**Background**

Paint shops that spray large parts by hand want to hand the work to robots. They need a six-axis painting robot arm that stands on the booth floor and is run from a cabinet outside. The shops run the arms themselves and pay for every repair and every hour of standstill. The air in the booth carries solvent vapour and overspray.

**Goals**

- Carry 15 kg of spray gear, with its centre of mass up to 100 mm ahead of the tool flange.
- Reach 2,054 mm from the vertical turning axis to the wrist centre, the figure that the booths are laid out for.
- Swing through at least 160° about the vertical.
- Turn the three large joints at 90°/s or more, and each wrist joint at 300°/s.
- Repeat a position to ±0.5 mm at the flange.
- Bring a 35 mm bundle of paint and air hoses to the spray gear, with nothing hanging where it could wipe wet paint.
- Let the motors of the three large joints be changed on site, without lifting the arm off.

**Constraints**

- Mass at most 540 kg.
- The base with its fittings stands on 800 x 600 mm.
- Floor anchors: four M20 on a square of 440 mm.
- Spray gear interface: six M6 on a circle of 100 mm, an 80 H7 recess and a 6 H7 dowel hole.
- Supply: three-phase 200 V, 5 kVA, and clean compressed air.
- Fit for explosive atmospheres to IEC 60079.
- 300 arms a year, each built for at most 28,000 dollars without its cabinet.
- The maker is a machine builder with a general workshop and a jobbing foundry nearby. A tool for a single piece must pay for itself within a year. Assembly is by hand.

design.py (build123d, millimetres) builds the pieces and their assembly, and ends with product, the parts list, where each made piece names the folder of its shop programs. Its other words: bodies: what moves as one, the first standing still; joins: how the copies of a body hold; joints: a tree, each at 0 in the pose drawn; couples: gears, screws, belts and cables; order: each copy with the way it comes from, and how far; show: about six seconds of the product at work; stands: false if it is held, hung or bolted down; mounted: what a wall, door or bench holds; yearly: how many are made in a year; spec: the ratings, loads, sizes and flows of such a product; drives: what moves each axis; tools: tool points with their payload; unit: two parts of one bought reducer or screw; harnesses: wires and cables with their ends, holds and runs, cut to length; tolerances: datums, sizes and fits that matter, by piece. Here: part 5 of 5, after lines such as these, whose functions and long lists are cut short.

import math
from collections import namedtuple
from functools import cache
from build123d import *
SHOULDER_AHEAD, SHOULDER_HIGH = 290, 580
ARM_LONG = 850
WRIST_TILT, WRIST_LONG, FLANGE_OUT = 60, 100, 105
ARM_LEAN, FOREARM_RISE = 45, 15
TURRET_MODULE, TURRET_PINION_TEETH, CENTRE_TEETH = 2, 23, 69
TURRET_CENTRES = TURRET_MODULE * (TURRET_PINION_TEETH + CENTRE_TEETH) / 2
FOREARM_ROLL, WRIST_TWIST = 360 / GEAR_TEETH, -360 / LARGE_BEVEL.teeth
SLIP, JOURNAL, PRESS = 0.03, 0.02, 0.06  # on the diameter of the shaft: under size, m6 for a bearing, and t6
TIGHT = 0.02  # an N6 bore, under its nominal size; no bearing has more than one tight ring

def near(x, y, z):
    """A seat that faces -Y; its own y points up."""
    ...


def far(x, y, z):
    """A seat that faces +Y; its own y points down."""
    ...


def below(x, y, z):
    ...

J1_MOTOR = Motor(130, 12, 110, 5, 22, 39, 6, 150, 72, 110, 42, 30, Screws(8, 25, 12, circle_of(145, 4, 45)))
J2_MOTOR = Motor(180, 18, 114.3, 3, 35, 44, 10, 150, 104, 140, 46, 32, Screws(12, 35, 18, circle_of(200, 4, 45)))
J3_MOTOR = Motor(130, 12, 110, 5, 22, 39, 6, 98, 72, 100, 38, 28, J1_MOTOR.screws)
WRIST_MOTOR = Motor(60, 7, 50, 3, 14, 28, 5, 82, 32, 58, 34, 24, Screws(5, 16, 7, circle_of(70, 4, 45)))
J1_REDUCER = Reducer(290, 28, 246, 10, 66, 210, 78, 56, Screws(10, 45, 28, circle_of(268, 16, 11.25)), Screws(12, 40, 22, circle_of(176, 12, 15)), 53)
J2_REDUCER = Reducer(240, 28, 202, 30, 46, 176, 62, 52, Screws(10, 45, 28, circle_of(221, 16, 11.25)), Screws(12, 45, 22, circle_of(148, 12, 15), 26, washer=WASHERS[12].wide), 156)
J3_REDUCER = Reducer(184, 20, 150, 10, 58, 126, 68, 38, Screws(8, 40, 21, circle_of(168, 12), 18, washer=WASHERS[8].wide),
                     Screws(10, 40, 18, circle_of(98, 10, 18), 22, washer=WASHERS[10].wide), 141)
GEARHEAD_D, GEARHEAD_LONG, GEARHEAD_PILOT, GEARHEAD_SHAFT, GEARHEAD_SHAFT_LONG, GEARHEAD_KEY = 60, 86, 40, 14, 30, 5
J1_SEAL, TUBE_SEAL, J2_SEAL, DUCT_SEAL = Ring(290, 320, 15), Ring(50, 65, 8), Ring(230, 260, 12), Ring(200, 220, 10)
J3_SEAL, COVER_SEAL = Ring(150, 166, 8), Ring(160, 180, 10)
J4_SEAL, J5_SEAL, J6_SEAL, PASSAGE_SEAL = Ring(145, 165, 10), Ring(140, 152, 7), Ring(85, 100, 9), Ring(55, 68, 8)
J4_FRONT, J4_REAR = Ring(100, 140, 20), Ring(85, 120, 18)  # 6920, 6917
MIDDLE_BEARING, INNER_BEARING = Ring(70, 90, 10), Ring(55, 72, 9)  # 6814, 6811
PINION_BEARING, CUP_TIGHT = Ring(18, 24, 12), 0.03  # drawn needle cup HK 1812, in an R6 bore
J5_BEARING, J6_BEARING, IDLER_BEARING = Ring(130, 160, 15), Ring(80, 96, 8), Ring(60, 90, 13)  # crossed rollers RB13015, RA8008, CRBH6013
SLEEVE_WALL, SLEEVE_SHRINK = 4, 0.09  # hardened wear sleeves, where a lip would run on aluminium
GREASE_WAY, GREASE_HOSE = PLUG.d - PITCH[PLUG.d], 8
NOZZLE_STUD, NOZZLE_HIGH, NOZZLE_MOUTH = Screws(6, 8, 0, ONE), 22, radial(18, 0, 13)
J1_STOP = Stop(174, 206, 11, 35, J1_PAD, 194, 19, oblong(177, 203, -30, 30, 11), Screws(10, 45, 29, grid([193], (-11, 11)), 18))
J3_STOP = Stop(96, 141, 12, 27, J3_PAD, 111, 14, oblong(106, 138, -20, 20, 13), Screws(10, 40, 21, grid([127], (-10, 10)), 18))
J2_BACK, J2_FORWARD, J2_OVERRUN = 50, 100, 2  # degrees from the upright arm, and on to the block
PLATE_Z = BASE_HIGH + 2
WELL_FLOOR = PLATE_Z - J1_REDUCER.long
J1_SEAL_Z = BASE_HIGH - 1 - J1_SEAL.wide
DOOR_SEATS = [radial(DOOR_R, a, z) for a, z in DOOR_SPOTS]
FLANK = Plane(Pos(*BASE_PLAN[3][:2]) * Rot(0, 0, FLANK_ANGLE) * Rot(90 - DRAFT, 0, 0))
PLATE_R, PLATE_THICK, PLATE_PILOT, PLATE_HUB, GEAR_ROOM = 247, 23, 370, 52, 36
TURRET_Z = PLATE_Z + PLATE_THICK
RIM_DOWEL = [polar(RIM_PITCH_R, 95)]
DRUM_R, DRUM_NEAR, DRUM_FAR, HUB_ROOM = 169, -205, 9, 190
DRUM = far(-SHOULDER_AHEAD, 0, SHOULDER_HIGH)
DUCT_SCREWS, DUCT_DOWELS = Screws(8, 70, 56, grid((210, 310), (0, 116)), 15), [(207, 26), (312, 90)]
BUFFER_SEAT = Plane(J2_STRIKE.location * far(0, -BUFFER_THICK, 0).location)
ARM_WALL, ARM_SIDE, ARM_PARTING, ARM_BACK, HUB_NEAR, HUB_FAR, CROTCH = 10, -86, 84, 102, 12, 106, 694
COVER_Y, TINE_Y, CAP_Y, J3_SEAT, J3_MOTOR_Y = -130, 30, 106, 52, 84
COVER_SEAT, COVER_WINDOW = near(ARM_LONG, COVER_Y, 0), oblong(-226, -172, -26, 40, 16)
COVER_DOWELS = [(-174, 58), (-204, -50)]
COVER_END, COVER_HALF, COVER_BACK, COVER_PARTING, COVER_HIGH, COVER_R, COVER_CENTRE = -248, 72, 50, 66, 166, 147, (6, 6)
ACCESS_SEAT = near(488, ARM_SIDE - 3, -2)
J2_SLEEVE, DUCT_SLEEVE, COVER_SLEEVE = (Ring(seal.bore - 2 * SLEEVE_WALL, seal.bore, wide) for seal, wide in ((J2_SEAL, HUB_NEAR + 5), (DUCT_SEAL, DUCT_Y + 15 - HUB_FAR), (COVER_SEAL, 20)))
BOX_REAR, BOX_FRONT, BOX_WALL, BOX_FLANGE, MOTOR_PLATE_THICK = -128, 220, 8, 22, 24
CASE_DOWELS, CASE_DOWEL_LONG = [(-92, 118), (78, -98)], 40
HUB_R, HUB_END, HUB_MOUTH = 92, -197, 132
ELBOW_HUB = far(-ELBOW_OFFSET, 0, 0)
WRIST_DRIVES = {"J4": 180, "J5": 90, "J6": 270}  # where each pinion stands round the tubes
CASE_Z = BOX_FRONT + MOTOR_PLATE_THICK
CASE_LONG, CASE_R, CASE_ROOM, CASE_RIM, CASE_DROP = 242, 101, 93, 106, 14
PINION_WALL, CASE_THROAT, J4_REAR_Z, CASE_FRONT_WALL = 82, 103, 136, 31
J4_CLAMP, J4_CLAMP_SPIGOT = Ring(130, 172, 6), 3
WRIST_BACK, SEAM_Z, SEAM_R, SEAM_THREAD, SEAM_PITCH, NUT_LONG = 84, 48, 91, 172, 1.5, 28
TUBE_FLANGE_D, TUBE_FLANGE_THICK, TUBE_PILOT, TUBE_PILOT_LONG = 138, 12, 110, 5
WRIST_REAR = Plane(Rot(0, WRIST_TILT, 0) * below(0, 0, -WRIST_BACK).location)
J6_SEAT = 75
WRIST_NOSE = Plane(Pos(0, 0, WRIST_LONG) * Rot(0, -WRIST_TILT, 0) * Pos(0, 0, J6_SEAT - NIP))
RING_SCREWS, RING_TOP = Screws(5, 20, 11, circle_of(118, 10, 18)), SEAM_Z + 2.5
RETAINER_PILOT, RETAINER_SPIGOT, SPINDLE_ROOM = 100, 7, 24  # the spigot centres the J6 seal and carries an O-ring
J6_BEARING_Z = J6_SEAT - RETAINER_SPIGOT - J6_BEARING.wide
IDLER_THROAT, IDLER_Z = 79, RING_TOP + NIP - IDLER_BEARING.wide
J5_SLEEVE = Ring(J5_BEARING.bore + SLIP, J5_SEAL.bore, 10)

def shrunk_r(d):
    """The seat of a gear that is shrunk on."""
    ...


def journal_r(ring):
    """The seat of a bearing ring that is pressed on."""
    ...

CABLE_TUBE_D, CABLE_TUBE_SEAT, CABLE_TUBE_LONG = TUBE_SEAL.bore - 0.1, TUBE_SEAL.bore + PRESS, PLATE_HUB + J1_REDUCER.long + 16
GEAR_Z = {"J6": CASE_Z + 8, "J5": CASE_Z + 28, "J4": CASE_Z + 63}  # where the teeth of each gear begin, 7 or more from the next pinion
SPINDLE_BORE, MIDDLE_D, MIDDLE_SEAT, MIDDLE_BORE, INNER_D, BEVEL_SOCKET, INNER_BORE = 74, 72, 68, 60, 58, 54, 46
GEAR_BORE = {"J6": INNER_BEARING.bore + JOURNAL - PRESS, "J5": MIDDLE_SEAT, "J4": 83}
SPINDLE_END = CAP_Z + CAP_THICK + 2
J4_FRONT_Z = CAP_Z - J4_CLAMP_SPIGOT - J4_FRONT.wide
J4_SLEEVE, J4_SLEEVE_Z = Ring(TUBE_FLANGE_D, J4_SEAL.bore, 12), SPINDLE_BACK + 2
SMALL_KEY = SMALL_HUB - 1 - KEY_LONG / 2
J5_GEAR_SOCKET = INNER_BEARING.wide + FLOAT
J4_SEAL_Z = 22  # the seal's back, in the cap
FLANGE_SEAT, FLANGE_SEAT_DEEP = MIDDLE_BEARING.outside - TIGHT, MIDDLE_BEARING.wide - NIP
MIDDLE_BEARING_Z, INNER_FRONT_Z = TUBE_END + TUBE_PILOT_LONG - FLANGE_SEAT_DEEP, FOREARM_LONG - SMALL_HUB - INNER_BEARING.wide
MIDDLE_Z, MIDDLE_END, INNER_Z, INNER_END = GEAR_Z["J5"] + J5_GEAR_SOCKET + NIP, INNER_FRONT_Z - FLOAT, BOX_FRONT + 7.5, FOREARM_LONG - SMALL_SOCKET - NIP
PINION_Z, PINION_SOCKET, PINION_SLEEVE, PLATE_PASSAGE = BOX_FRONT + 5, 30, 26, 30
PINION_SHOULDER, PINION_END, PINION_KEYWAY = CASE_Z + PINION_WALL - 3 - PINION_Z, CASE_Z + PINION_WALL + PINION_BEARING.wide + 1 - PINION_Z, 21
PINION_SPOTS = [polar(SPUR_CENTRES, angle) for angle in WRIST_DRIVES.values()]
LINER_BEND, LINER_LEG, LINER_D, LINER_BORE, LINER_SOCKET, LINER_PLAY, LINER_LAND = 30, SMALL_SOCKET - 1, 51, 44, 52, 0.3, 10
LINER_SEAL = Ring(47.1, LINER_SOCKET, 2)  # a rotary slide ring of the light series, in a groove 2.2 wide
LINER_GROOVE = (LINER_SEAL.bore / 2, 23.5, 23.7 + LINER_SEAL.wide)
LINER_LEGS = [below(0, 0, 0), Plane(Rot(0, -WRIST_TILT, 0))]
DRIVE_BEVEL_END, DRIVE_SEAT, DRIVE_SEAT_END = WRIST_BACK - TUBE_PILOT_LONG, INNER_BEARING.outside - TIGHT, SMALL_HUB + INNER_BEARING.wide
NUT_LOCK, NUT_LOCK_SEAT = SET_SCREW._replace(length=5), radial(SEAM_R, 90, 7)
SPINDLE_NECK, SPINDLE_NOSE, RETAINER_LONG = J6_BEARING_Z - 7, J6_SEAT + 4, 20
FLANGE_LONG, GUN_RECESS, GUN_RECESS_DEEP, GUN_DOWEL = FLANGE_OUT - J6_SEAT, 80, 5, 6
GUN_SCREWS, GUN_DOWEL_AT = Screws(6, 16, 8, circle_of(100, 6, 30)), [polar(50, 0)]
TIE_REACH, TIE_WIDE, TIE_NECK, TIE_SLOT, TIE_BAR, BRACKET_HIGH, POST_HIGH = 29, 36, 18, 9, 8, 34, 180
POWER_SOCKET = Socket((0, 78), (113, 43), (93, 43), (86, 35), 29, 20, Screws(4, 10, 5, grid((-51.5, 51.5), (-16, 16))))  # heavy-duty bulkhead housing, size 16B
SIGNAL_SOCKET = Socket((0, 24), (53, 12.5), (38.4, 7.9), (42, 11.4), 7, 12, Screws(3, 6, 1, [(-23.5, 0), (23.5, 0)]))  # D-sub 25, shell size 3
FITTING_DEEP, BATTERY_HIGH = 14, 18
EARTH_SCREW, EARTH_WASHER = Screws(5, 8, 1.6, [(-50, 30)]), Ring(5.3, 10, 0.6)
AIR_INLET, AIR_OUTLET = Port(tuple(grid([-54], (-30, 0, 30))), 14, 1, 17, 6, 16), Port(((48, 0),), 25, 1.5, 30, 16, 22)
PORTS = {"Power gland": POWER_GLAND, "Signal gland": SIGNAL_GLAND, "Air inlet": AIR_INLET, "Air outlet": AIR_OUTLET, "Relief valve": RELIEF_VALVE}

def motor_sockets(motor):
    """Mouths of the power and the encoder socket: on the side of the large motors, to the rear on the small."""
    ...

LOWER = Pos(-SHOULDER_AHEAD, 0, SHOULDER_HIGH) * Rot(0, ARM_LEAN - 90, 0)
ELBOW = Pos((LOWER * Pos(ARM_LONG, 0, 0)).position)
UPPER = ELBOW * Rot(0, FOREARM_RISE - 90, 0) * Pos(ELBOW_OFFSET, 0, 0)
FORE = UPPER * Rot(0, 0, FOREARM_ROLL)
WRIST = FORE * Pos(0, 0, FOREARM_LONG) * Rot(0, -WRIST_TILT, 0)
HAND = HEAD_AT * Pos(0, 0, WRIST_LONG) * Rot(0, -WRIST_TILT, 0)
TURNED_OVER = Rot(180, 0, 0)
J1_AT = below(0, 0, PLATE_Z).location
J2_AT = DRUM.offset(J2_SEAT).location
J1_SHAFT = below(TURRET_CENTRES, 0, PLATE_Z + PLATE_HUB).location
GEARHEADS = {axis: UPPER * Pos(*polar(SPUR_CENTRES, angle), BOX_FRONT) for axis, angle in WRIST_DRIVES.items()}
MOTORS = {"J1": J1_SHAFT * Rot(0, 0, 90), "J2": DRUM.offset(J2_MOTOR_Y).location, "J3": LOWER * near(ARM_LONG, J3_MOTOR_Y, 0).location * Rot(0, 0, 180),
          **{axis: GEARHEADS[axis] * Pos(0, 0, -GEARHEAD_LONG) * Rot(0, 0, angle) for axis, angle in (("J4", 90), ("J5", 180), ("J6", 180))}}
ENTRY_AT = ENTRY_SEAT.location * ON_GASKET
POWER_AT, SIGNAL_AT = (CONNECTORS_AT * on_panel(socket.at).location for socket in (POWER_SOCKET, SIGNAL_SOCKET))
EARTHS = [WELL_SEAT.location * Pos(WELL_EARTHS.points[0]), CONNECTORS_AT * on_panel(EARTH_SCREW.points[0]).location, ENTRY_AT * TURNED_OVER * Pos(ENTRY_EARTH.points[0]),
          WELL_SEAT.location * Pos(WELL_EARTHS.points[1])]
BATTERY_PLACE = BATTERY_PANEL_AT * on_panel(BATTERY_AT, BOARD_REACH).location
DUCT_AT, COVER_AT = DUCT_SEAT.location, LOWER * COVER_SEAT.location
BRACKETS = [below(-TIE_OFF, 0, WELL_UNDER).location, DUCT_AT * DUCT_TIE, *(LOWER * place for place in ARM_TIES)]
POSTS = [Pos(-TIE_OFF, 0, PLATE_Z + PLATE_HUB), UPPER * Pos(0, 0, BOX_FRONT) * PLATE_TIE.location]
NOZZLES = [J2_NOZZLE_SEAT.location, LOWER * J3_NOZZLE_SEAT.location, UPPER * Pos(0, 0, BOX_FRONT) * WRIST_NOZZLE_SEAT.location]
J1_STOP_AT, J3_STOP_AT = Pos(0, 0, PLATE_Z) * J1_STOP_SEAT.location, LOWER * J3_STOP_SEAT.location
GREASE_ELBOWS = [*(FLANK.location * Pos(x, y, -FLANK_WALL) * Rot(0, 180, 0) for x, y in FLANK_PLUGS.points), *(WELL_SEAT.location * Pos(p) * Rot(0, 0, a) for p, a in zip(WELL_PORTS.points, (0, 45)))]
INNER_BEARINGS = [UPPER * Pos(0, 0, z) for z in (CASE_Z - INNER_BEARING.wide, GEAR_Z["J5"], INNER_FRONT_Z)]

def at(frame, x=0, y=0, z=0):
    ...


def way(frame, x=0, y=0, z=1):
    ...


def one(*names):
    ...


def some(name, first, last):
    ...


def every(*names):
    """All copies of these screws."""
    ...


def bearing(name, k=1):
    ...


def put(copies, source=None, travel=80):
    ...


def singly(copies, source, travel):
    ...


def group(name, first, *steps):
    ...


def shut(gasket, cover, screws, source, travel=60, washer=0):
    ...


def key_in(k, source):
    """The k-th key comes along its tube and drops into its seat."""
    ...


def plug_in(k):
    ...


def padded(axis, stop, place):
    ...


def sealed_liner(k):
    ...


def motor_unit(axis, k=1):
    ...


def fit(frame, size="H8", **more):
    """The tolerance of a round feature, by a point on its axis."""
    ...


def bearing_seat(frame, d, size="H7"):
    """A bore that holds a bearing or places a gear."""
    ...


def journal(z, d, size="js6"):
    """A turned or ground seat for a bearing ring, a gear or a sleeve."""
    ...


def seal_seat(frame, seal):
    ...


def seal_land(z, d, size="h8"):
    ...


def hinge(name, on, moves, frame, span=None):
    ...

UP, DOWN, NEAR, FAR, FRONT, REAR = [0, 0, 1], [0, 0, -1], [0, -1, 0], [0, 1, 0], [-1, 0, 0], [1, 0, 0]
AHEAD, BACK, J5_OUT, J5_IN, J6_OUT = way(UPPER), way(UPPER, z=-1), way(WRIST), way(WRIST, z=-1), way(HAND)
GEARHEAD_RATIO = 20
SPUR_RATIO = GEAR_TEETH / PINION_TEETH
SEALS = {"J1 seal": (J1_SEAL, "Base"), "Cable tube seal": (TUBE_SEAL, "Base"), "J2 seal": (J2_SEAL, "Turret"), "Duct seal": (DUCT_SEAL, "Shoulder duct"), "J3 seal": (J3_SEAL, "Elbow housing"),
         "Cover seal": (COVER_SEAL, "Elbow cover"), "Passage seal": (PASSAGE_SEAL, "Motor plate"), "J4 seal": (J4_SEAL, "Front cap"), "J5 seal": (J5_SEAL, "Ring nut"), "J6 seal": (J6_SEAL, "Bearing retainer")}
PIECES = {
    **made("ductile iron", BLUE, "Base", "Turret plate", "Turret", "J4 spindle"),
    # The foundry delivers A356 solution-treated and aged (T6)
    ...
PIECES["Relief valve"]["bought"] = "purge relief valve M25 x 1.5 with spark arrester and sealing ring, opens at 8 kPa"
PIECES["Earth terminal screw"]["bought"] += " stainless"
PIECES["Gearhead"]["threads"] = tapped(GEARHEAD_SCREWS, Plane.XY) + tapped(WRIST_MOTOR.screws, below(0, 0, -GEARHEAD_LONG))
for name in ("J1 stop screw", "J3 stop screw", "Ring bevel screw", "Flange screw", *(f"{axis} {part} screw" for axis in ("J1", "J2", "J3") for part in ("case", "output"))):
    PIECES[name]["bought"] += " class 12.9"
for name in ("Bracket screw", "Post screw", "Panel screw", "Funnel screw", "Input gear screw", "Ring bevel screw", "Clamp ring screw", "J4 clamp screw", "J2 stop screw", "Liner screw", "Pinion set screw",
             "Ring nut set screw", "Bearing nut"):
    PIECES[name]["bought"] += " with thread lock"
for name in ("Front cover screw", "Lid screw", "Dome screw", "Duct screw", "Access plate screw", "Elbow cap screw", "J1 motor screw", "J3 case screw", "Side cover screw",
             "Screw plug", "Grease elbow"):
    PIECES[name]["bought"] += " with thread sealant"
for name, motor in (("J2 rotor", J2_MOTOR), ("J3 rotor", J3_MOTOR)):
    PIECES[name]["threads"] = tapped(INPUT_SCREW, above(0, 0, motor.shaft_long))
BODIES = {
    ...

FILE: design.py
    "turret": [*one("Turret", "Turret plate", "Turret dowel", "Cable tube", "J1 reducer case", "Turret lid", "Lid gasket", "J2 reducer case", "J2 seal", "Motor dome", "Cable dome",
                    "Shoulder duct", "Duct seal", "Cable post", "J1 stop block"), *motor_unit("J1")[:3], *motor_unit("J2")[:3], *some("Dome gasket", 1, 2), "Cable bracket-2", *some("Screw plug", 3, 5),
               "Purge nozzle-1", *some("Bracket screw", 3, 4), *some("Post screw", 1, 2), *some("J1 stop pad", 1, 2), *one("J2 stop pad", "J2 stop buffer"), *some("Duct dowel", 1, 2), "Screw plug-12",
               *every("J1 stop screw", "J2 stop screw", "J1 case screw", "J1 motor screw", "Turret screw", "Lid screw", "J2 case screw", "J2 motor screw", "Dome screw", "Duct screw")],
    "lower arm": [*one("Lower arm", "J2 reducer carrier", "Access plate", "Access gasket", "J3 reducer case", "Elbow cap", "Cap gasket", "Elbow cover", "Cover seal", "J2 wear sleeve", "Duct wear sleeve",
                       "J2 dowel", "J3 stop block"), *some("Cover dowel", 1, 2), "Screw plug-6", "Cover lock washer-5",
                  *motor_unit("J3")[:3], "Purge nozzle-2", *some("Cable bracket", 3, 4), *some("Bracket screw", 5, 8), *some("J3 stop pad", 1, 2),
                  *every("J3 stop screw", "J2 output screw", "Access plate screw", "J3 case screw", "J3 motor screw", "Elbow cap screw", "Elbow cover screw")],
    "upper arm": [*one("Elbow housing", "J3 reducer carrier", "J3 seal", "Wrist motor cover", "Tail gasket", "Hose funnel", "Funnel O-ring", "Guide O-ring", "Hose guide", "Motor plate", "Passage seal", "Tube bearing outer",
                       "Gear case", "Side cover", "J4 shim", "J4 clamp ring", "Front cap", "J4 seal", "J4 front bearing outer", "J4 rear bearing outer"), *(copy for k in (1, 2, 3) for copy in motor_unit("Wrist", k)[:3]),
                  *some("Gearhead", 1, 3), *some("Pinion bearing", 1, 3), *some("Case dowel", 1, 2), "Purge nozzle-3", "Cable post-2", *some("Post screw", 3, 4), *some("Screw plug", 7, 9),
                  "Cover wear sleeve-1", "J3 dowel-1", *every("J3 output screw", "Tail screw", "Funnel screw", "Gearhead screw", "Wrist motor screw", "Gear case screw", "Side cover screw", "J4 clamp screw", "Front cap screw")],
    "forearm": [*one("Outer tube", "J4 spindle", "J4 front bearing inner", "J4 rear bearing inner", "Bearing nut", "J4 gear", "Middle bearing outer", "First wrist body", "Ring nut", "J5 seal", "J5 bearing outer"),
                *one("Ring nut set screw", "Wrist liner", "Middle shim", "J4 wear sleeve"), *some("Liner seal", 1, 2), *some("Liner screw", 1, 2), *some("Tube flange", 1, 2), *every("Tube screw"),
                "Clamp ring-2", *some("Clamp ring screw", 11, 20), "Gear key-1", "Screw plug-10"],
    "wrist": [*one("Second wrist body", "J5 bearing inner", "J5 wear sleeve", "Ring bevel gear", "Idler bearing outer", "Clamp ring", "J6 shim", "J6 bearing outer", "Bearing retainer", "J6 seal"),
              *one("Idler shim", "Retainer O-ring"), "Wrist liner-2", *some("Liner seal", 3, 4), *some("Liner screw", 3, 4), "Screw plug-11", *some("Clamp ring screw", 1, 10), *every("Ring bevel screw", "Retainer screw")],
    "flange": [*one("Tool flange", "Flange spindle", "J6 bearing inner"), *every("Flange screw")],
    "middle tube": [*one("Middle tube", "J5 gear", "Drive bevel gear", "Middle bearing inner", "Tube shim", "Snap ring"), *some("Tube bearing outer", 2, 3), *some("Gear key", 2, 3)],
    "inner tube": [*one("Inner tube", "J6 gear", "Small bevel gear"), *some("Tube bearing inner", 1, 3), *some("Gear key", 4, 5)],
    "idler": [*one("Idler bevel gear", "Idler bearing inner"), "Small bevel gear-2", "Gear key-6"],
    "J1 centre gear": one("J1 centre gear"),
    "J1 rotor": one("J1 rotor", "J1 pinion", "Pinion set screw"),
    "J2 rotor": one("J2 rotor", "J2 input gear", "Input gear screw"),
    "J3 rotor": [*one("J3 rotor", "J3 input gear"), "Input gear screw-2"],
    **{f"{axis} pinion": [f"{axis} pinion-1", f"Gearhead output-{k}"] for k, axis in enumerate(WRIST_DRIVES, 1)},
    **{f"{axis} rotor": [f"Wrist rotor-{k}", f"Gearhead input-{k}"] for k, axis in enumerate(WRIST_DRIVES, 1)},
}

# Bearing rings that aren't listed here are push fits: they float, or a nut, a retainer or a gear's hub clamps them.
PRESSED = [
    *((f"{name}-1", f"{housing}-1") for name, (_, housing) in SEALS.items()), ("Cable tube-1", "Turret plate-1"), *((standoff, "Board bracket-1") for standoff in some("Standoff", 1, 4)),
    one("Turret dowel", "Turret plate"), one("J2 dowel", "J2 reducer carrier"), one("J3 dowel", "J3 reducer carrier"),  # m6 pins in H7 holes are only a drive fit
    *((dowel, f"{host}-1") for name, host in (("Case", "Motor plate"), ("Duct", "Turret"), ("Cover", "Lower arm")) for dowel in some(f"{name} dowel", 1, 2)),
    one("J2 wear sleeve", "Lower arm"), one("Duct wear sleeve", "Lower arm"), one("Cover wear sleeve", "Elbow housing"), one("J4 wear sleeve", "J4 spindle"),
    one("J4 gear", "J4 spindle"), one("J5 gear", "Middle tube"), one("Drive bevel gear", "Middle tube"), one("J6 gear", "Inner tube"), one("Small bevel gear", "Inner tube"), ("Small bevel gear-2", "Idler bevel gear-1"),
    *((cup, "Gear case-1") for cup in some("Pinion bearing", 1, 3)), one("J4 rear bearing inner", "J4 spindle"), ("Middle bearing outer-1", "Tube flange-2"),
    ("Tube bearing outer-1", "Motor plate-1"), ("Tube bearing inner-2", "Inner tube-1"), ("Tube bearing outer-3", "Drive bevel gear-1"), one("Idler bearing inner", "Idler bevel gear"),
]

# The base stands on trestles until its floor plate is on. The wrist goes on straight while its ring nut is turned.
# Wear sleeves go on warm, and gears at 110 C over a chilled seat, with sealant in the keyway; the drive bevel is cold again before its bearing goes in.
# The forearm slides in by hand, while its three tubes are turned from the front into mesh.
# The wrist is first put together dry, and the backlash of each bevel pair is read with a dial. The middle, idler and J6 shims are then picked in this order;
# each lies in a screwed joint, behind no tight fit. A liner's screws are tightened while a mandrel in the body's bores holds its legs on both axes.
# Joint faces of motors, reducers and housings that have no cut gasket get liquid gasket, which isn't drawn
ORDER = [
    put("Base-1"), put(one("J1 seal", "Cable tube seal"), UP, 120), put(["Rating plate-1", *some("Screw plug", 1, 2)], way(FLANK.location), 30),
    put(some("Grease elbow", 1, 2), way(FLANK.location, z=-1), 30), put(some("Grease elbow", 3, 4), DOWN, 200),
    padded("J1", J1_STOP, J1_STOP_AT),
    group("turntable", "Turret plate-1", put(one("Cable tube", "Turret dowel"), UP, 170), put(one("J1 reducer case", "J1 reducer carrier", "J1 centre gear"), DOWN, 150),
          put(every("J1 case screw"), DOWN), put("@J1 stop", DOWN), put(every("J1 stop screw"), DOWN), plug_in(3), plug_in(12)),
    put("@turntable", UP, 130), put(every("J1 output screw"), DOWN), put("Cable post-1", UP), put(some("Post screw", 1, 2), UP),
    group("J1 motor", motor_unit("J1"), put("J1 pinion-1", DOWN), put("Pinion set screw-1", NEAR, 20)),
    put("@J1 motor", UP, 240), put(every("J1 motor screw"), UP), put("Turret-1", UP, 320), *singly(every("Turret screw"), UP, 50),
    put("J2 stop pad-1", UP), put("J2 stop buffer-1", way(BUFFER_SEAT.location)), put(every("J2 stop screw"), way(BUFFER_SEAT.location)), plug_in(4), plug_in(5), put(some("Duct dowel", 1, 2), FAR),

    group("J2 reducer", one("J2 reducer carrier", "J2 reducer case"), put("J2 dowel-1", FAR)),
    put("@J2 reducer", FAR, 330), put(every("J2 case screw"), FAR, 120), put("J2 seal-1", FAR, 220), put("Purge nozzle-1", NEAR, 120),
    group("J2 motor", motor_unit("J2"), put("J2 input gear-1", FAR), put("Input gear screw-1", FAR)), put("@J2 motor", NEAR, 260), put(every("J2 motor screw"), NEAR, 130),
    group("lower arm", "Lower arm-1", put(["J2 wear sleeve-1", *some("Cover dowel", 1, 2)], NEAR), put("Duct wear sleeve-1", FAR), plug_in(6)),
    put("@lower arm", FAR, 400), put(every("J2 output screw"), FAR, 160),
    group("duct", "Shoulder duct-1", put("Duct seal-1", NEAR, 30), {"put": ["Cable bracket-2"], "path": [[0, 3, 0], [-60, 0, 0], [0, 80, 0]]}, put(some("Bracket screw", 3, 4), FAR)),
    put("@duct", FAR, 130), put(every("Duct screw"), FAR),

    put("Cable bracket-3", NEAR, 220), {"put": ["Cable bracket-4"], "path": [[0, -50, 0], way(LOWER, -30, 0, 0), [0, -170, 0]]}, put(some("Bracket screw", 5, 8), NEAR, 220),
    padded("J3", J3_STOP, J3_STOP_AT), put("@J3 stop", NEAR, 200), put(every("J3 stop screw"), NEAR, 200),
    group("J3 reducer", one("J3 reducer carrier", "J3 reducer case"), put("J3 dowel-1", NEAR)),
    put("@J3 reducer", NEAR, 230), put(every("J3 case screw"), FAR), put("Purge nozzle-2", FAR),
    group("J3 motor", motor_unit("J3"), put("J3 input gear-1", NEAR), put("Input gear screw-2", NEAR)), put("@J3 motor", FAR, 140), put(every("J3 motor screw"), FAR),
    group("elbow", "Elbow housing-1", put("J3 seal-1", FAR, 30), put("Cover wear sleeve-1", NEAR), plug_in(7)), put("@elbow", NEAR, 280), put(every("J3 output screw"), NEAR, 220),

    group("wrist drives", "Motor plate-1", put(["Passage seal-1", *some("Case dowel", 1, 2)], AHEAD), put(bearing("Tube", 1), AHEAD), put(["Cable post-2", "Purge nozzle-3"], BACK), put(some("Post screw", 3, 4), BACK),
          *(put([f"Gearhead-{k}", f"Gearhead output-{k}", f"Gearhead input-{k}"], BACK, 220) for k in (1, 2, 3)), put(every("Gearhead screw"), AHEAD),
          *(put(motor_unit("Wrist", k), BACK, 180) for k in (1, 2, 3)), put(every("Wrist motor screw"), BACK, 30), put("Hose guide-1", BACK, 260),
          *(put(f"{axis} pinion-1", AHEAD) for axis in WRIST_DRIVES)),
    put("@wrist drives", AHEAD, 500),
    group("gear case", "Gear case-1", put(some("Pinion bearing", 1, 3), BACK, 120), put([*some("Screw plug", 8, 9), "Side cover-1"], NEAR, 40), put(every("Side cover screw"), NEAR, 40)),
    put("@gear case", AHEAD, 120), put(every("Gear case screw"), AHEAD),
    group("elbow cover", "Elbow cover-1", put("Cover seal-1", FAR)), put("@elbow cover", NEAR, 100), put(every("Elbow cover screw"), NEAR),

    group("outer tube", "Outer tube-1", put("Tube flange-1", BACK), put("Tube flange-2", AHEAD), put(bearing("Middle"), AHEAD), put("Clamp ring-2", AHEAD), put(some("Clamp ring screw", 11, 20), AHEAD)),
    group("middle tube", "Middle tube-1", key_in(2, BACK), put("J5 gear-1", BACK)),
    group("inner tube", "Inner tube-1", put(bearing("Tube", 2), BACK), key_in(4, BACK), put("J6 gear-1", BACK)),
    group("forearm", "J4 spindle-1", put("J4 wear sleeve-1", AHEAD), put("J4 clamp ring-1", BACK, 240), put(bearing("J4 front"), BACK, 200), put("Bearing nut-1", BACK, 200), put(bearing("J4 rear"), BACK, 120),
          key_in(1, BACK), put("J4 gear-1", BACK), put("@outer tube", AHEAD), *singly(some("Tube screw", 1, 8), AHEAD, 40), put("@middle tube", BACK, 530), key_in(3, AHEAD), put("Drive bevel gear-1", AHEAD),
          put("@inner tube", BACK, 600), put(bearing("Tube", 3), AHEAD), put("Tube shim-1", AHEAD), put("Snap ring-1", AHEAD), key_in(5, AHEAD), put("Small bevel gear-1", AHEAD)),
    put("J4 shim-1", AHEAD), put("@forearm", AHEAD, 300), *singly(every("J4 clamp screw"), AHEAD, 70),
    group("front cap", "Front cap-1", put("J4 seal-1", BACK)), put("@front cap", AHEAD, 380), *singly(every("Front cap screw"), AHEAD, 80),
    sealed_liner(1), group("first wrist body", "First wrist body-1", put("@liner 1", J5_OUT, 120), put(some("Liner screw", 1, 2), J5_OUT), plug_in(10)),
    put("Middle shim-1", AHEAD, 100), put("@first wrist body", AHEAD, 100), *singly(some("Tube screw", 9, 16), BACK, 40),

    group("ring nut", "Ring nut-1", put("J5 seal-1", J5_IN)),
    group("idler", "Idler bevel gear-1", put(bearing("Idler"), J5_OUT), key_in(6, J5_OUT), put("Small bevel gear-2", J5_OUT)),
    group("ring bevel", "Ring bevel gear-1", put("Idler shim-1", J5_OUT), put("@idler", J5_OUT), put("Clamp ring-1", J5_OUT), put(some("Clamp ring screw", 1, 10), J5_OUT)),
    group("spindle", "Flange spindle-1", put(bearing("J6"), J6_OUT)),
    group("retainer", "Bearing retainer-1", put("J6 seal-1", J6_OUT), put("Retainer O-ring-1", way(HAND, z=-1), 20)), sealed_liner(2),
    group("wrist", "Second wrist body-1", put("J5 wear sleeve-1", J5_IN), put("@liner 2", J6_OUT, 130), put(some("Liner screw", 3, 4), J6_OUT, 100), plug_in(11),
          put("@ring nut", J5_IN), put(bearing("J5"), J5_IN), put("@ring bevel", J5_IN), put(every("Ring bevel screw"), J5_IN), put("J6 shim-1", J6_OUT),
          put("@spindle", J6_OUT, 100), put("@retainer", J6_OUT), put(every("Retainer screw"), J6_OUT), put("Tool flange-1", J6_OUT), put(every("Flange screw"), J6_OUT)),
    put("@wrist", J5_OUT, 100), put("Ring nut set screw-1", way(WRIST * NUT_LOCK_SEAT.location), 15),

    put(["Cable bracket-1", "Earth lock washer-1", "Earth lock washer-4"], DOWN, 200), put([*some("Bracket screw", 1, 2), "Earth screw-1", "Earth screw-4"], DOWN),
    *singly([*some("Earth terminal washer", 1, 2), *one("Earth terminal lock washer", "Earth terminal screw")], REAR, 40),
    group("connectors", "Connector bracket-1", put([*one("Power socket", "Signal socket"), "Earth lock washer-2"], REAR),
          put([*every("Socket screw", "Jack screw"), "Earth screw-2"], REAR, 30)),
    group("battery", "Board bracket-1", put(some("Standoff", 1, 4), REAR, 30), put(one("Battery board", "Encoder battery"), FRONT), put(every("Board screw", "Battery screw"), FRONT)),
    put("@connectors", DOWN, 200), put("@battery", DOWN, 200), put(every("Panel screw"), DOWN),
    group("entry", "Entry plate-1", *(put(some(name + nut, 1, len(port.points)), source) for nut, source in (("", REAR), (" nut", FRONT)) for name, port in PORTS.items()),
          put("Earth lock washer-3", FRONT), put("Earth screw-3", FRONT)),
    *shut("Entry gasket-1", "@entry", every("Entry plate screw"), REAR, washer=4),

    *shut("Floor gasket-1", "Floor plate-1", every("Floor plate screw"), DOWN, washer=3),
    *shut("Entry gasket-2", "Battery hatch-1", every("Hatch screw"), FRONT, washer=2),
    put("Front gasket-1", FRONT), put("Front cover-1", FRONT), put("Cover lock washer-1", way(DOOR_SEATS[0].location), 30),
    *(put(screw, way(spot.location), 30) for screw, spot in zip(every("Front cover screw"), DOOR_SEATS)),
    *shut("Lid gasket-1", "Turret lid-1", every("Lid screw"), UP, 30),
    *shut("Dome gasket-1", "Motor dome-1", some("Dome screw", 1, 10), NEAR, 180),
    *shut("Dome gasket-2", "Cable dome-1", some("Dome screw", 11, 20), FAR),
    *shut("Access gasket-1", "Access plate-1", every("Access plate screw"), NEAR, washer=5),
    *shut("Cap gasket-1", "Elbow cap-1", every("Elbow cap screw"), FAR, 180),
    *shut("Tail gasket-1", "Wrist motor cover-1", every("Tail screw"), BACK, 150),
    group("funnel", "Hose funnel-1", put(one("Funnel O-ring", "Guide O-ring"), AHEAD, 30)), put("@funnel", BACK), put(every("Funnel screw"), BACK),
]

# The cabinet (three-phase 200 V, 5 kVA) is left out. It feeds, through the two sockets in the base:
#   motors:   one 200 V servo amplifier each; J1 11 A (33 peak), J2 13 A (42), J3 7 A (21), J4 to J6 2.8 A (8.5); power socket, four contacts each
#   brakes:   one switched 24 V output each, from a 5 A supply; J1 0.9 A, J2 1.3 A, J3 0.8 A, J4 to J6 0.3 A; power socket, two contacts each
#   encoders: 5 V 0.1 A and one RS-485 input each, behind safety barriers; signal socket, four contacts each; 3.6 V back-up from the battery board
#   screens:  the supply cables' on the sockets' metal shells; the arm's from an earth screw in the base, through every plug, to each encoder's frame
# Its stop buttons and its purge pressure switch open two contactors in series, which cuts the amplifiers and lets the brakes fall in.
# Its purge unit sends 200 L/min at 2 bar up three hoses to the J2, J3 and wrist motors, for 4 minutes before the drives come on. The air flows back
# through the links, past the J1 motor and down the cable tube to the outlet, at under 5 kPa; the unit then shuts its exhaust valve, and keeps 2 kPa in the arm.
# Should the exhaust stay shut while it purges, the relief valve passes the whole flow at 10 kPa.
Feed = namedtuple("Feed", "copy motor plug awg amps brake_amps")
FEEDS = {"J1": Feed("J1 {}-1", J1_MOTOR, "Mega-Fit 2x3", 12, 11, 0.9), "J2": Feed("J2 {}-1", J2_MOTOR, "Mega-Fit 2x3", 12, 13, 1.3), "J3": Feed("J3 {}-1", J3_MOTOR, "Mega-Fit 2x3", 16, 7, 0.8),
         **{axis: Feed(f"Wrist {{}}-{k}", WRIST_MOTOR, "Mini-Fit 2x3", 20, 2.8, 0.3) for k, axis in enumerate(WRIST_DRIVES, 1)}}
CONTACTS = {"motor": 6, "encoder": 8}


def plug(copy, kind, mouth, **more):
    return {"on": copy, "by": kind, "at": at(mouth), "out": way(mouth), "row": way(mouth, 0, 1, 0), **more}


def tie(copy, place, high, bundle, on_bar=False):
    """A cable tie round a bundle and a bracket's neck, or its bar."""
    return {"tie": copy, "at": at(place, TIE_REACH + bundle / 2, 0, high - (TIE_BAR / 2 if on_bar else TIE_BAR + 5)), "along": way(place, 0, 1, 0) if on_bar else way(place)}


def covered(cover, *via):
    return {"via": list(via), "cover": cover}


def motor_wires(axis, supply, first, load, last=0):
    """Phases, earth and brake, between two ends and behind these pins of theirs."""
    feed = FEEDS[axis]
    size, brake = (f"AWG{gauge} PTFE flex" for gauge in (feed.awg, max(feed.awg, 16)))
    cores = [*((f"{axis}_{phase}", f"{size} {colour}", feed.amps) for phase, colour in zip("UVW", ("red", "white", "blue"))), ("PE", f"{size} green-yellow", 0),
             (f"{axis}_BRAKE+", f"{brake} brown", feed.brake_amps), (f"{axis}_BRAKE-", f"{brake} black", feed.brake_amps)]
    return [[net, f"{supply}.{first + pin}", f"{load}.{last + pin}", wire, amps] for pin, (net, wire, amps) in enumerate(cores, 1)]


def encoder_cores(axis):
    """Three twisted pairs, and the screen's drain wire, which has the frame-ground contact of each plug."""
    return [(f"{axis}_5V", "red", 0.1), (f"{axis}_0V", "black", 0.1), (f"{axis}_DATA+", "white", 0.02), (f"{axis}_DATA-", "blue", 0.02), (f"BAT_{axis}", "orange", 0.001), ("GND", "grey", 0.001), ("FG", "green", 0)]


def encoder_cable(axis, supply, first, load, last=0):
    return {"kind": "7x0.14 screened robot cable, three twisted pairs and a drain wire", "from": supply, "to": load,
            "cores": [[net, str(first + pin), str(last + pin), colour, amps] for pin, (net, colour, amps) in enumerate(encoder_cores(axis), 1)]}


def encoder_tails(k, axis):
    """From the end of the k-th cable's jacket: supply and data to the signal socket, the battery pair to the board, and the screen to the base."""
    ends = [*(f"signal.{4 * k + pin}" for pin in (1, 2, 3, 4)), *(f"board.{2 * k + pin}" for pin in (1, 2)), "screens.1"]
    return [[net, f"jackets.{CONTACTS['encoder'] * k + pin}", end, f"0.14 mm2 flex {colour}", amps] for pin, ((net, colour, amps), end) in enumerate(zip(encoder_cores(axis), ends), 1)]


def load_end(axis, end, pin=0):
    """Where the arm harness ends for an axis: at its motor, or at the plugs of the wrist harness."""
    return (f"wrist {end}s", CONTACTS[end] * list(WRIST_DRIVES).index(axis) + pin) if axis in WRIST_DRIVES else (f"{axis} {end}", pin)


def motor_plugs(*axes):
    return {f"{axis} {end}": plug(feed.copy.format(part), kind, MOTORS[axis] * mouth.location, keyed=f"marker sleeve {axis}") for axis in axes for feed in [FEEDS[axis]]
            for end, part, kind, mouth in zip(("motor", "encoder"), ("stator", "encoder"), (feed.plug, "Micro-Fit 2x4"), motor_sockets(feed.motor))}


def inline_plugs(other, side, **more):
    """One half of the plug pairs and of the hose coupling behind the access plate."""
    return {name: {"body": "lower arm", "by": kind, "at": at(LOWER, ACCESS_SEAT.origin.X, -40, z), "out": way(LOWER, side, 0, 0), "row": FAR, "mates": f"{other}.{name}", **more}
            for name, kind, z in (("wrist motors", "Mini-Fit 2x9", -24), ("wrist encoders", "Micro-Fit 2x12", 2), ("wrist air", "fitting", 24))}


def hose_end(name, k, places):
    return plug(f"{name}-{k}", "fitting", places[k - 1] * NOZZLE_MOUTH.location)


def air_hose(supply, load):
    return {"kind": "PU hose 6x4", "d": AIR_INLET.bore, "from": supply, "to": load}


def earth_ring(k, out):
    return {"on": f"Earth screw-{k}", "by": "ring M5", "at": at(EARTHS[k - 1], z=EARTH_WASHER.wide), "out": out, "row": way(EARTHS[k - 1])}


def grease_line(k, *via):
    return {"name": f"J1 grease line {k}", "after": "Grease elbow-4", "ends": {"flank": hose_end("Grease elbow", k, GREASE_ELBOWS), "well": hose_end("Grease elbow", k + 2, GREASE_ELBOWS)},
            "runs": [["flank", *via, "well"]], "cables": [{"kind": f"PU hose {GREASE_HOSE}x5", "d": GREASE_HOSE, "from": "flank", "to": "well"}]}


def panel_end(name, kind, back, **more):
    """The arm's wires are crimped to the contacts of a panel socket."""
    return plug("Connector bracket-1", kind, back * TURNED_OVER * Rot(0, 0, 90), drawn=f"{name} socket-1", fitted_in_place=True, **more)


def supply_cable(name, mouth, kind, by, free):
    """A cable from the cabinet, through its gland to its plug."""
    port = PORTS[f"{name} gland"]
    gland = ENTRY_AT * Pos(port.points[0])
    return {"name": f"{name} cable", "after": every("Entry plate screw")[-1],  # plugged while the entry plate is slid back along the cable
            "ends": {"socket": plug(f"{name} socket-1", by, mouth * Rot(0, 0, 90), fitted_in_place=True), "cabinet": {"by": "open", "at": at(gland, z=50), "out": FRONT}},
            "holds": {"gland": {"by": f"{name} gland-1", "at": at(gland, z=10), "along": REAR}},
            "runs": [["socket", free, "gland", 40, "cabinet"]], "cables": [{"kind": kind, "d": port.bore - 0.2, "from": "socket", "to": "cabinet"}]}


ARM_HARNESS = {
    "name": "Arm harness", "after": every("Entry plate screw")[-1],
    "ends": {
        "power": panel_end("Power", "heavy-duty 40", POWER_AT * Pos(0, 0, -POWER_SOCKET.deep), amps=16),
        "signal": panel_end("Signal", "D-sub 25", SIGNAL_AT * Pos(0, 0, -SIGNAL_SOCKET.deep)),
        "earth": earth_ring(1, NEAR), "screens": earth_ring(4, FAR),
        "jackets": {"by": "strip", "at": [90, 32, 100], "along": REAR},
        "board": {"board": "Battery board-1", "ref": "J2"},
        **{f"air {k}": plug(f"Air inlet-{k}", "fitting", ENTRY_AT * below(*spot, -FITTING_DEEP).location) for k, spot in enumerate(AIR_INLET.points, 1)},
        **{f"purge {k}": hose_end("Purge nozzle", k, NOZZLES) for k in (1, 2)},
        **motor_plugs("J1", "J2", "J3"), **inline_plugs("Wrist harness", 1),
    },
    "holds": {
        "base": tie("Cable bracket-1", BRACKETS[0], BRACKET_HIGH, 27), "turret": tie("Cable post-1", POSTS[0], POST_HIGH, 27),
        "duct": tie("Cable bracket-2", BRACKETS[1], BRACKET_HIGH, 21, on_bar=True), "arm": tie("Cable bracket-3", BRACKETS[2], BRACKET_HIGH, 21, on_bar=True),
    },
    "runs": [
        covered("sleeve", "power", 260, [60, 0, 70], "base"),
        covered("sleeve", "base", 150, [45, 25, 88], "jackets"),
        covered("sleeve", "jackets", 135, [150, 20, 130], "signal"),
        ["jackets", 150, [118, 62, 108], [100, 102, 145], "screens"],
        covered("sleeve", "board", 470, [-218, 50, 125], [-175, 95, 115], [-20, 90, 95], [105, 75, 88], "jackets"),
        ["earth", 240, [88, -102, 135], [60, -45, 95], "base"],
        ["air 1", 475, [300, -75, 95], [215, -100, 80], [70, -70, 65], "base"],
        ["air 2", 480, [300, -75, 122], [215, -108, 100], [70, -80, 78], "base"],
        ["air 3", 490, [300, -78, 150], [215, -120, 120], [70, -90, 92], "base"],
        covered("braid", "base", 360, "turret"),
        covered("sleeve", "turret", 380, [10, -60, 555], [70, -145, 460], "J1 motor"),
        ["turret", 260, [20, -50, 565], [60, -110, 545], "J1 encoder"],
        covered("sleeve", "turret", 305, [-30, -70, 565], [-80, -140, 572], "J2 motor"),
        ["turret", 485, [-40, -60, 545], [-150, -150, 535], [-178, -210, 540], [-172, -290, 565], "J2 encoder"],
        ["turret", 370, [-35, -50, 535], [-110, -115, 495], [-200, -125, 474], "purge 1"],
        covered("braid", "turret", 330, [-4, 45, 555], [-15, 109, 540], [-70, 150, 540], "duct"),
        covered("braid", "duct", 715, [-270, 150, 555], [-315, 105, 590], at(LOWER, 60, 62, 20), at(LOWER, 300, 55, 20), "arm"),
        covered("sleeve", "arm", 333, at(LOWER, 620, 72, 5), at(LOWER, 661, 104, 0), "J3 motor"),
        ["arm", 428, at(LOWER, 620, 72, 20), at(LOWER, 661, 106, 16), at(LOWER, 705, 165, 10), "J3 encoder"],
        ["arm", 433, at(LOWER, 615, 66, -16), at(LOWER, 658, 102, -20), at(LOWER, 700, 138, -34), at(LOWER, 770, 122, -70), "purge 2"],
        covered("sleeve", "arm", 280, at(LOWER, 585, 5, -10), "wrist motors"),
        covered("sleeve", "arm", 270, at(LOWER, 580, 5, 12), "wrist encoders"),
        ["arm", 250, at(LOWER, 565, 5, 32), "wrist air"],
    ],
    "wires": [*(wire for k, axis in enumerate(FEEDS) for wire in motor_wires(axis, "power", 6 * k, *load_end(axis, "motor")) + encoder_tails(k, axis)),
              ["PE", "power.37", "earth.1", "AWG12 PTFE flex green-yellow"]],
    "cables": [*(encoder_cable(axis, "jackets", CONTACTS["encoder"] * k, *load_end(axis, "encoder")) for k, axis in enumerate(FEEDS)), air_hose("air 1", "purge 1"), air_hose("air 2", "purge 2"), air_hose("air 3", "wrist air")],
}
# It is plugged to the wrist drives on the bench. Its tail goes down the neck ahead of them, and through the elbow cover before that is screwed on.
WRIST_HARNESS = {
    "name": "Wrist harness", "after": "Hose guide-1",
    "ends": {"purge 3": hose_end("Purge nozzle", 3, NOZZLES), **motor_plugs(*WRIST_DRIVES), **inline_plugs("Arm harness", -1, after=ARM_HARNESS["after"])},
    "holds": {"arm": {**tie("Cable bracket-4", BRACKETS[3], BRACKET_HIGH, 17, on_bar=True), "after": ARM_HARNESS["after"]}, "elbow": tie("Cable post-2", POSTS[1], POST_HIGH, 17)},
    "runs": [
        covered("sleeve", "wrist motors", 255, at(LOWER, 405, 10, -36), "arm"),
        covered("sleeve", "wrist encoders", 260, at(LOWER, 405, 10, -14), "arm"),
        ["wrist air", 250, at(LOWER, 415, 5, 2), "arm"],
        covered("braid", "arm", 1000, at(LOWER, 635, 0, -10), at(LOWER, 651, -130, 7), at(LOWER, 665, -215, 7), at(LOWER, 750, -265, 5), at(LOWER, 840, -200, 0), at(UPPER, -300, -90, 10),
                at(UPPER, -234, -42, 50), at(UPPER, -170, -42, 100), at(UPPER, -120, -55, 100), "elbow"),
        ["elbow", 350, at(UPPER, -114, -45, 0), at(UPPER, -118, -5, 10), at(UPPER, -118, -4, 160), at(UPPER, -113, 18, 200), "purge 3"],
        covered("sleeve", "elbow", 285, at(UPPER, -112, -35, -40), at(UPPER, -95, 40, -40), "J4 motor"),
        ["elbow", 180, at(UPPER, -98, -30, -75), "J4 encoder"],
        covered("sleeve", "elbow", 405, at(UPPER, -100, -35, -90), at(UPPER, -55, 55, -80), "J5 motor"),
        ["elbow", 375, at(UPPER, -85, -35, -105), at(UPPER, -35, 50, -100), "J5 encoder"],
        covered("sleeve", "elbow", 170, at(UPPER, -70, -72, -20), "J6 motor"),
        ["elbow", 240, at(UPPER, -58, -68, -80), "J6 encoder"],
    ],
    "wires": [wire for axis in WRIST_DRIVES for wire in motor_wires(axis, *load_end(axis, "motor"), f"{axis} motor")],
    "cables": [*(encoder_cable(axis, *load_end(axis, "encoder"), f"{axis} encoder") for axis in WRIST_DRIVES), air_hose("wrist air", "purge 3")],
}
BONDING_LEAD = {
    "name": "Bonding lead", "after": ARM_HARNESS["after"], "ends": {"bracket": earth_ring(2, FAR), "entry plate": earth_ring(3, UP)},
    "runs": [["bracket", 210, [290, 90, 130], "entry plate"]], "wires": [["PE", "bracket.1", "entry plate.1", "AWG12 PTFE flex green-yellow"]],
}
BATTERY_LEAD = {
    "name": "Battery lead", "after": every("Panel screw")[-1],
    "ends": {"pack": plug("Encoder battery-1", "lead", BATTERY_PLACE * Pos(-22, -8, BATTERY_HIGH), pitch=2), "board": {"board": "Battery board-1", "ref": "J1"}},
    "runs": [covered("twisted", "pack", 55, "board")],
    "wires": [["CELL", "pack.1", "board.1", "AWG26 red", 0.01], ["GND", "pack.2", "board.2", "AWG26 black", 0.01]],
}

# Each band lies on the size as drawn, which already has the fit's play or interference.
FITS = {
    "Base": [fit(Pos(0, 0, WELL_FLOOR + 2), d=J1_REDUCER.output), seal_seat(Pos(0, 0, J1_SEAL_Z + 5), J1_SEAL), seal_seat(Pos(0, 0, WELL_FLOOR - 5), TUBE_SEAL)],
    "Turret plate": [fit(Pos(0, 0, 5), d=J1_REDUCER.pilot), fit(Pos(0, 0, PLATE_THICK + 2), "h8", d=PLATE_PILOT - SLIP), fit(Pos(*RIM_DOWEL[0], PLATE_THICK - 5), "H7", position=0.05),
                     fit(Pos(TURRET_CENTRES, 0, PLATE_HUB - 3), d=J1_MOTOR.pilot, position=0.06), fit(Pos(0, 0, PLATE_HUB - 5), "H7", d=TUBE_SEAL.bore)],
    "Cable tube": [seal_land(15, CABLE_TUBE_D), journal(CABLE_TUBE_LONG - 5, CABLE_TUBE_SEAT)],
    "J1 pinion": [journal(5, J1_MOTOR.shaft, "H6")],
    "Turret": [fit(Pos(0, 0, TURRET_Z + 3), d=PLATE_PILOT), fit(J2_AT * Pos(0, 0, -5), d=J2_REDUCER.pilot), fit(MOTORS["J2"] * Pos(0, 0, 2), d=J2_MOTOR.pilot, position=0.08),
               seal_seat(DRUM.offset(DRUM_FAR - 5).location, J2_SEAL), *(fit(DUCT_AT * Pos(x, y, -5), "H7", position=0.1) for x, y in DUCT_DOWELS)],
    "Shoulder duct": [fit(Pos(*DUCT_DOWELS[0], 5), position=0.05), seal_seat(Pos(0, 0, 5), DUCT_SEAL)],
    "Lower arm": [fit(Pos(0, 0, 0), d=J2_REDUCER.output), fit(Pos(ARM_LONG, J3_SEAT + 5, 0), d=J3_REDUCER.pilot), fit(Pos(ARM_LONG, J3_MOTOR_Y - 3, 0), d=J3_MOTOR.pilot),
                  *(fit(Pos(0, y, 0), "js7", d=sleeve.bore + SLEEVE_SHRINK) for y, sleeve in ((HUB_NEAR - 5, J2_SLEEVE), (HUB_FAR + 5, DUCT_SLEEVE))),
                  *(fit(COVER_SEAT.location * Pos(x, y, -5), "H7", position=0.1) for x, y in COVER_DOWELS)],
    "Elbow cover": [fit(Pos(*COVER_DOWELS[0], 5), position=0.05), seal_seat(Pos(0, 0, COVER_BACK + 5), COVER_SEAL)],
    "Elbow housing": [fit(Pos(*CASE_DOWELS[0], BOX_FRONT - 5), position=0.05), fit(ELBOW_HUB.offset(J3_SEAT - J3_REDUCER.long + 2).location, d=J3_REDUCER.output),
                      fit(ELBOW_HUB.offset(HUB_END + 5).location, "js7", d=COVER_SLEEVE.bore + SLEEVE_SHRINK), seal_seat(ELBOW_HUB.offset(TINE_Y - 8).location, J3_SEAL)],
    **{f"{name} wear sleeve": [journal(5, ring.bore, "H6"), seal_land(5, ring.outside)]
       for name, ring in (("J2", J2_SLEEVE), ("Duct", DUCT_SLEEVE), ("Cover", COVER_SLEEVE), ("J4", J4_SLEEVE), ("J5", J5_SLEEVE))},
    "Motor plate": [*(fit(Pos(x, y, 5), "H7", position=0.04) for x, y in CASE_DOWELS), *(bearing_seat(Pos(x, y, 2), GEARHEAD_PILOT) for x, y in PINION_SPOTS),
                    bearing_seat(Pos(0, 0, MOTOR_PLATE_THICK - 5), INNER_BEARING.outside - TIGHT, "JS6"), seal_seat(Pos(0, 0, MOTOR_PLATE_THICK - INNER_BEARING.wide - 5), PASSAGE_SEAL)],
    "Gear case": [fit(Pos(*CASE_DOWELS[0], 5), position=0.04), bearing_seat(Pos(0, 0, CASE_LONG - 10), J4_FRONT.outside), bearing_seat(Pos(0, 0, J4_REAR_Z + 10), J4_REAR.outside),
                  *(bearing_seat(Pos(x, y, PINION_WALL + 5), PINION_BEARING.outside - CUP_TIGHT, "JS6") for x, y in PINION_SPOTS)],
    "J4 clamp ring": [fit(Pos(0, 0, -1), "h7", d=J4_FRONT.outside - SLIP), fit(Pos(0, 0, 3), "h7", d=J4_CLAMP.outside - SLIP)],
    "Front cap": [fit(Pos(0, 0, 3), d=J4_CLAMP.outside), seal_seat(Pos(0, 0, J4_SEAL_Z - 5), J4_SEAL)],
    "J4 spindle": [journal(2, 2 * shrunk_r(GEAR_BORE["J4"])), journal(CASE_Z + J4_REAR_Z + 10 - GEAR_Z["J4"], 2 * journal_r(J4_REAR)), journal(J4_FRONT_Z + 10 - GEAR_Z["J4"], J4_FRONT.bore, "h6"),
                   journal(J4_SLEEVE_Z + 5 - GEAR_Z["J4"], 2 * shrunk_r(J4_SLEEVE.bore)), fit(Pos(0, 0, SPINDLE_END - 3 - GEAR_Z["J4"]), "H7", d=TUBE_PILOT)],
    **{f"{axis} pinion": [fit(Pos(0, 0, PINION_SOCKET - 5), "H7", d=GEARHEAD_SHAFT), fit(Pos(0, 0, PINION_END - 5), "h5", d=PINION_BEARING.bore, ra=0.2)] for axis in WRIST_DRIVES},
    "J4 gear": [journal(5, GEAR_BORE["J4"], "H6")],
    "J5 gear": [journal(5, INNER_BEARING.outside, "H6"), journal(J5_GEAR_SOCKET + 5, GEAR_BORE["J5"], "H6")],
    "J6 gear": [journal(5, GEAR_BORE["J6"], "H6")],
    "Tube flange": [bearing_seat(Pos(0, 0, 0), FLANGE_SEAT, "JS6"), fit(Pos(0, 0, 2), "h7", d=TUBE_PILOT - SLIP)],
    "Middle tube": [*(journal(z, 2 * shrunk_r(MIDDLE_SEAT)) for z in (5, MIDDLE_END - MIDDLE_Z - 5)), journal(MIDDLE_BEARING_Z + 5 - MIDDLE_Z, MIDDLE_BEARING.bore, "h6")],
    "Inner tube": [seal_land(5, INNER_BEARING.bore, "h6"), journal(GEAR_Z["J5"] - INNER_Z, 2 * journal_r(INNER_BEARING)), journal(INNER_FRONT_Z + 5 - INNER_Z, INNER_BEARING.bore, "h6"),
                   journal(INNER_END - INNER_Z - 5, 2 * shrunk_r(BEVEL_SOCKET))],
    "Drive bevel gear": [journal(DRIVE_SEAT_END - 5, DRIVE_SEAT, "JS6"), journal(DRIVE_SEAT_END + 5, MIDDLE_SEAT, "H6")],
    "Ring bevel gear": [journal(IDLER_Z + 5, IDLER_BEARING.outside, "H6"), fit(Pos(0, 0, SEAM_Z + 1), "h7", d=J5_BEARING.bore - SLIP)],
    "Small bevel gear": [journal(SMALL_KEY, BEVEL_SOCKET, "H6"), seal_land(LINER_GROOVE[1], LINER_SOCKET, "H8")],
    "Idler bevel gear": [journal(IDLER_Z + 5, 2 * journal_r(IDLER_BEARING)), journal(RING_TOP + 5, 2 * shrunk_r(BEVEL_SOCKET)), seal_land(LINER_GROOVE[1], LINER_SOCKET, "H8")],
    "Flange spindle": [journal(J6_BEARING_Z + 3, J6_BEARING.bore, "h6"), seal_land(LINER_GROOVE[1], LINER_SOCKET, "H8")],
    "Wrist liner": [fit(leg.offset(LINER_GROOVE[1] + z).location, "h10", d=d) for leg in LINER_LEGS for z, d in ((1, LINER_SEAL.bore), (-2, LINER_SOCKET - LINER_PLAY))],
    "First wrist body": [bearing_seat(Pos(0, 0, SEAM_Z + 5), J5_BEARING.outside), fit(WRIST_REAR.offset(-3).location, "H7", d=TUBE_PILOT, position=0.06)],
    "Ring nut": [seal_seat(Pos(0, 0, J5_BEARING.wide + 5), J5_SEAL)],
    "Second wrist body": [journal(SEAM_Z + 10, J5_BEARING.bore, "h6"), bearing_seat(WRIST_NOSE.offset(-RETAINER_SPIGOT - 4).location, J6_BEARING.outside), fit(WRIST_NOSE.offset(-3).location, "H7", d=RETAINER_PILOT)],
    "Bearing retainer": [fit(Pos(0, 0, -1), "h7", d=RETAINER_PILOT - SLIP), seal_seat(Pos(0, 0, RETAINER_LONG - 5), J6_SEAL)],
    "Tool flange": [fit(Pos(0, 0, 0), "H7", d=J6_BEARING.bore), seal_land(RETAINER_LONG - 5, J6_SEAL.bore), fit(Pos(0, 0, FLANGE_LONG - 2), "H7", d=GUN_RECESS), fit(Pos(*GUN_DOWEL_AT[0], FLANGE_LONG - 5), "H7")],
}

product = {
    "name": "Six-axis painting robot arm with hollow wrist",
    "yearly": 300,

    "pieces": PIECES,
    "bodies": BODIES,
    "joins": [
        *([a, b, "press"] for a, b in PRESSED),
        *([flange, "Outer tube-1", "weld"] for flange in some("Tube flange", 1, 2)),  # TIG butt welds on the flanges' spigots; their beads are left off
        ["Hose guide-1", "Motor plate-1", "glue"], ["Rating plate-1", "Base-1", "glue"], ["J5 wear sleeve-1", "Second wrist body-1", "glue"], ["Snap ring-1", "Drive bevel gear-1", "snap"],
        *([f"{axis} pinion-1", f"Gearhead output-{k}", "glue"] for k, axis in enumerate(WRIST_DRIVES, 1)),  # retaining compound takes up the play of the key
    ],
    "joints": [
        hinge("J1", "base", "turret", Pos(0, 0, PLATE_Z - 30), [-90, 90]),
        hinge("J2", "turret", "lower arm", near(-SHOULDER_AHEAD, 0, SHOULDER_HIGH).location, [ARM_LEAN - J2_BACK, ARM_LEAN + J2_FORWARD]),
        hinge("J3", "lower arm", "upper arm", ELBOW * far(0, 0, 0).location, [limit + 90 + ARM_LEAN - FOREARM_RISE for limit in (-163, 5)]),
        hinge("J4", "upper arm", "forearm", UPPER * Pos(0, 0, J4_FRONT_Z), [round(limit - FOREARM_ROLL, 1) for limit in (-360, 360)]),
        hinge("J5", "forearm", "wrist", WRIST * Pos(0, 0, SEAM_Z), [round(limit + 180 - WRIST_TWIST, 1) for limit in (-360, 360)]),  # a turn each way from the straight wrist
        hinge("J6", "wrist", "flange", HAND * Pos(0, 0, J6_SEAT), [-360, 360]),
        hinge("middle tube", "forearm", "middle tube", FORE * Pos(0, 0, MIDDLE_BEARING_Z)),
        hinge("inner tube", "middle tube", "inner tube", INNER_BEARINGS[2]),
        hinge("idler", "wrist", "idler", WRIST * Pos(0, 0, IDLER_Z)),
        hinge("J1 centre gear", "turret", "J1 centre gear", J1_AT),
        hinge("J1 rotor", "turret", "J1 rotor", J1_SHAFT),
        hinge("J2 rotor", "turret", "J2 rotor", MOTORS["J2"]),
        hinge("J3 rotor", "lower arm", "J3 rotor", MOTORS["J3"]),
        *(hinge(f"{axis} pinion", "upper arm", f"{axis} pinion", GEARHEADS[axis]) for axis in WRIST_DRIVES),
        *(hinge(f"{axis} rotor", "upper arm", f"{axis} rotor", MOTORS[axis]) for axis in WRIST_DRIVES),
    ],
    "couples": [
        {"follows": "J1 centre gear", "drive": "J1", "ratio": -J1_REDUCER.ratio, "between": one("J1 centre gear", "J1 reducer carrier"), "unit": True},
        {"follows": "J1 rotor", "drive": "J1 centre gear", "ratio": -CENTRE_TEETH / TURRET_PINION_TEETH, "between": one("J1 pinion", "J1 centre gear")},
        {"follows": "J2 rotor", "drive": "J2", "ratio": -J2_REDUCER.ratio, "between": one("J2 input gear", "J2 reducer carrier"), "unit": True},
        {"follows": "J3 rotor", "drive": "J3", "ratio": -J3_REDUCER.ratio, "between": one("J3 input gear", "J3 reducer carrier"), "unit": True},
        {"follows": "middle tube", "drive": "J5", "ratio": 1, "between": one("Drive bevel gear", "Ring bevel gear")},
        {"follows": "idler", "drive": "J6", "ratio": 1, "between": ["Small bevel gear-2", "Flange spindle-1"]},
        {"follows": "inner tube", "drive": "idler", "ratio": 1, "between": one("Small bevel gear", "Idler bevel gear")},
        # the wrist is a differential: the J5 pinion also turns with J4, and the J6 pinion with J4 and J5; a couple names one drive
        *({"follows": f"{axis} pinion", "drive": tube, "ratio": -SPUR_RATIO, "between": one(f"{axis} pinion", f"{axis} gear")} for axis, tube in zip(WRIST_DRIVES, ("J4", "middle tube", "inner tube"))),
        *({"follows": f"{axis} rotor", "drive": f"{axis} pinion", "ratio": GEARHEAD_RATIO, "between": [f"Gearhead input-{k}", f"Gearhead output-{k}"], "unit": True} for k, axis in enumerate(WRIST_DRIVES, 1)),
    ],
    "drives": [
        {"joint": "J1", "by": one("J1 stator", "J1 rotor"), "rated": 1500, "peak": 3600, "speed": 100, "brake": True},
        {"joint": "J2", "by": one("J2 stator", "J2 rotor"), "rated": 1600, "peak": 4000, "speed": 100, "brake": True},
        {"joint": "J3", "by": one("J3 stator", "J3 rotor"), "rated": 600, "peak": 1300, "speed": 110, "brake": True},
        {"joint": "J4", "by": ["Wrist stator-1", "Wrist rotor-1"], "rated": 55, "peak": 150, "speed": 360, "brake": True},
        {"joint": "J5", "by": ["Wrist stator-2", "Wrist rotor-2"], "rated": 52, "peak": 140, "speed": 360, "brake": True, "with": "J4"},
        {"joint": "J6", "by": ["Wrist stator-3", "Wrist rotor-3"], "rated": 38, "peak": 100, "speed": 450, "brake": True, "with": "J5"},  # and with J4
    ],
    "tolerances": {name: {"general": "ISO 2768-mK", "features": features} for name, features in FITS.items()},
    "tools": [{"on": "Tool flange-1", "at": at(HAND, z=FLANGE_OUT), "payload_kg": 15}],
    "harnesses": [ARM_HARNESS, WRIST_HARNESS, BATTERY_LEAD, BONDING_LEAD, grease_line(1, 170), grease_line(2, 280, [110, -180, 80]),
                  supply_cable("Power", POWER_AT * Pos(0, 0, POWER_SOCKET.mouth), "screened motor cable, 9 cores of 2.5 mm2, 4 of 1.5 and 24 of 0.75", "heavy-duty 40", 89),
                  supply_cable("Signal", SIGNAL_AT * Pos(0, 0, SIGNAL_SOCKET.mouth), "12-pair screened encoder cable", "D-sub 25", 138)],
    "order": ORDER,
    "show": [
        {"move": {"J1": -45, "J2": 55, "J3": 50, "J4": 60, "J5": 120, "J6": -90}, "seconds": 1.4},
        {"move": {"J1": 45, "J4": -60, "J5": 200, "J6": 90}, "seconds": 1.3},
        {"move": {"J2": 65, "J3": 35}, "seconds": 0.5},
        {"move": {"J1": -45, "J4": 60, "J5": 120, "J6": -90}, "seconds": 1.3},
        {"move": {"J2": 80, "J3": 25}, "seconds": 0.5},
        {"move": {"J1": 45, "J4": -60, "J5": 200, "J6": 90}, "seconds": 1.3},
        {"move": {"J1": 0, "J2": 0, "J3": 0, "J4": 0, "J5": 0, "J6": 0}, "seconds": 1.4},
    ],
    "stands": False,
    "mounted": ["Base-1"],
    "spec": {"grams": 540000, "volts": 200, "watts": 5000},
}
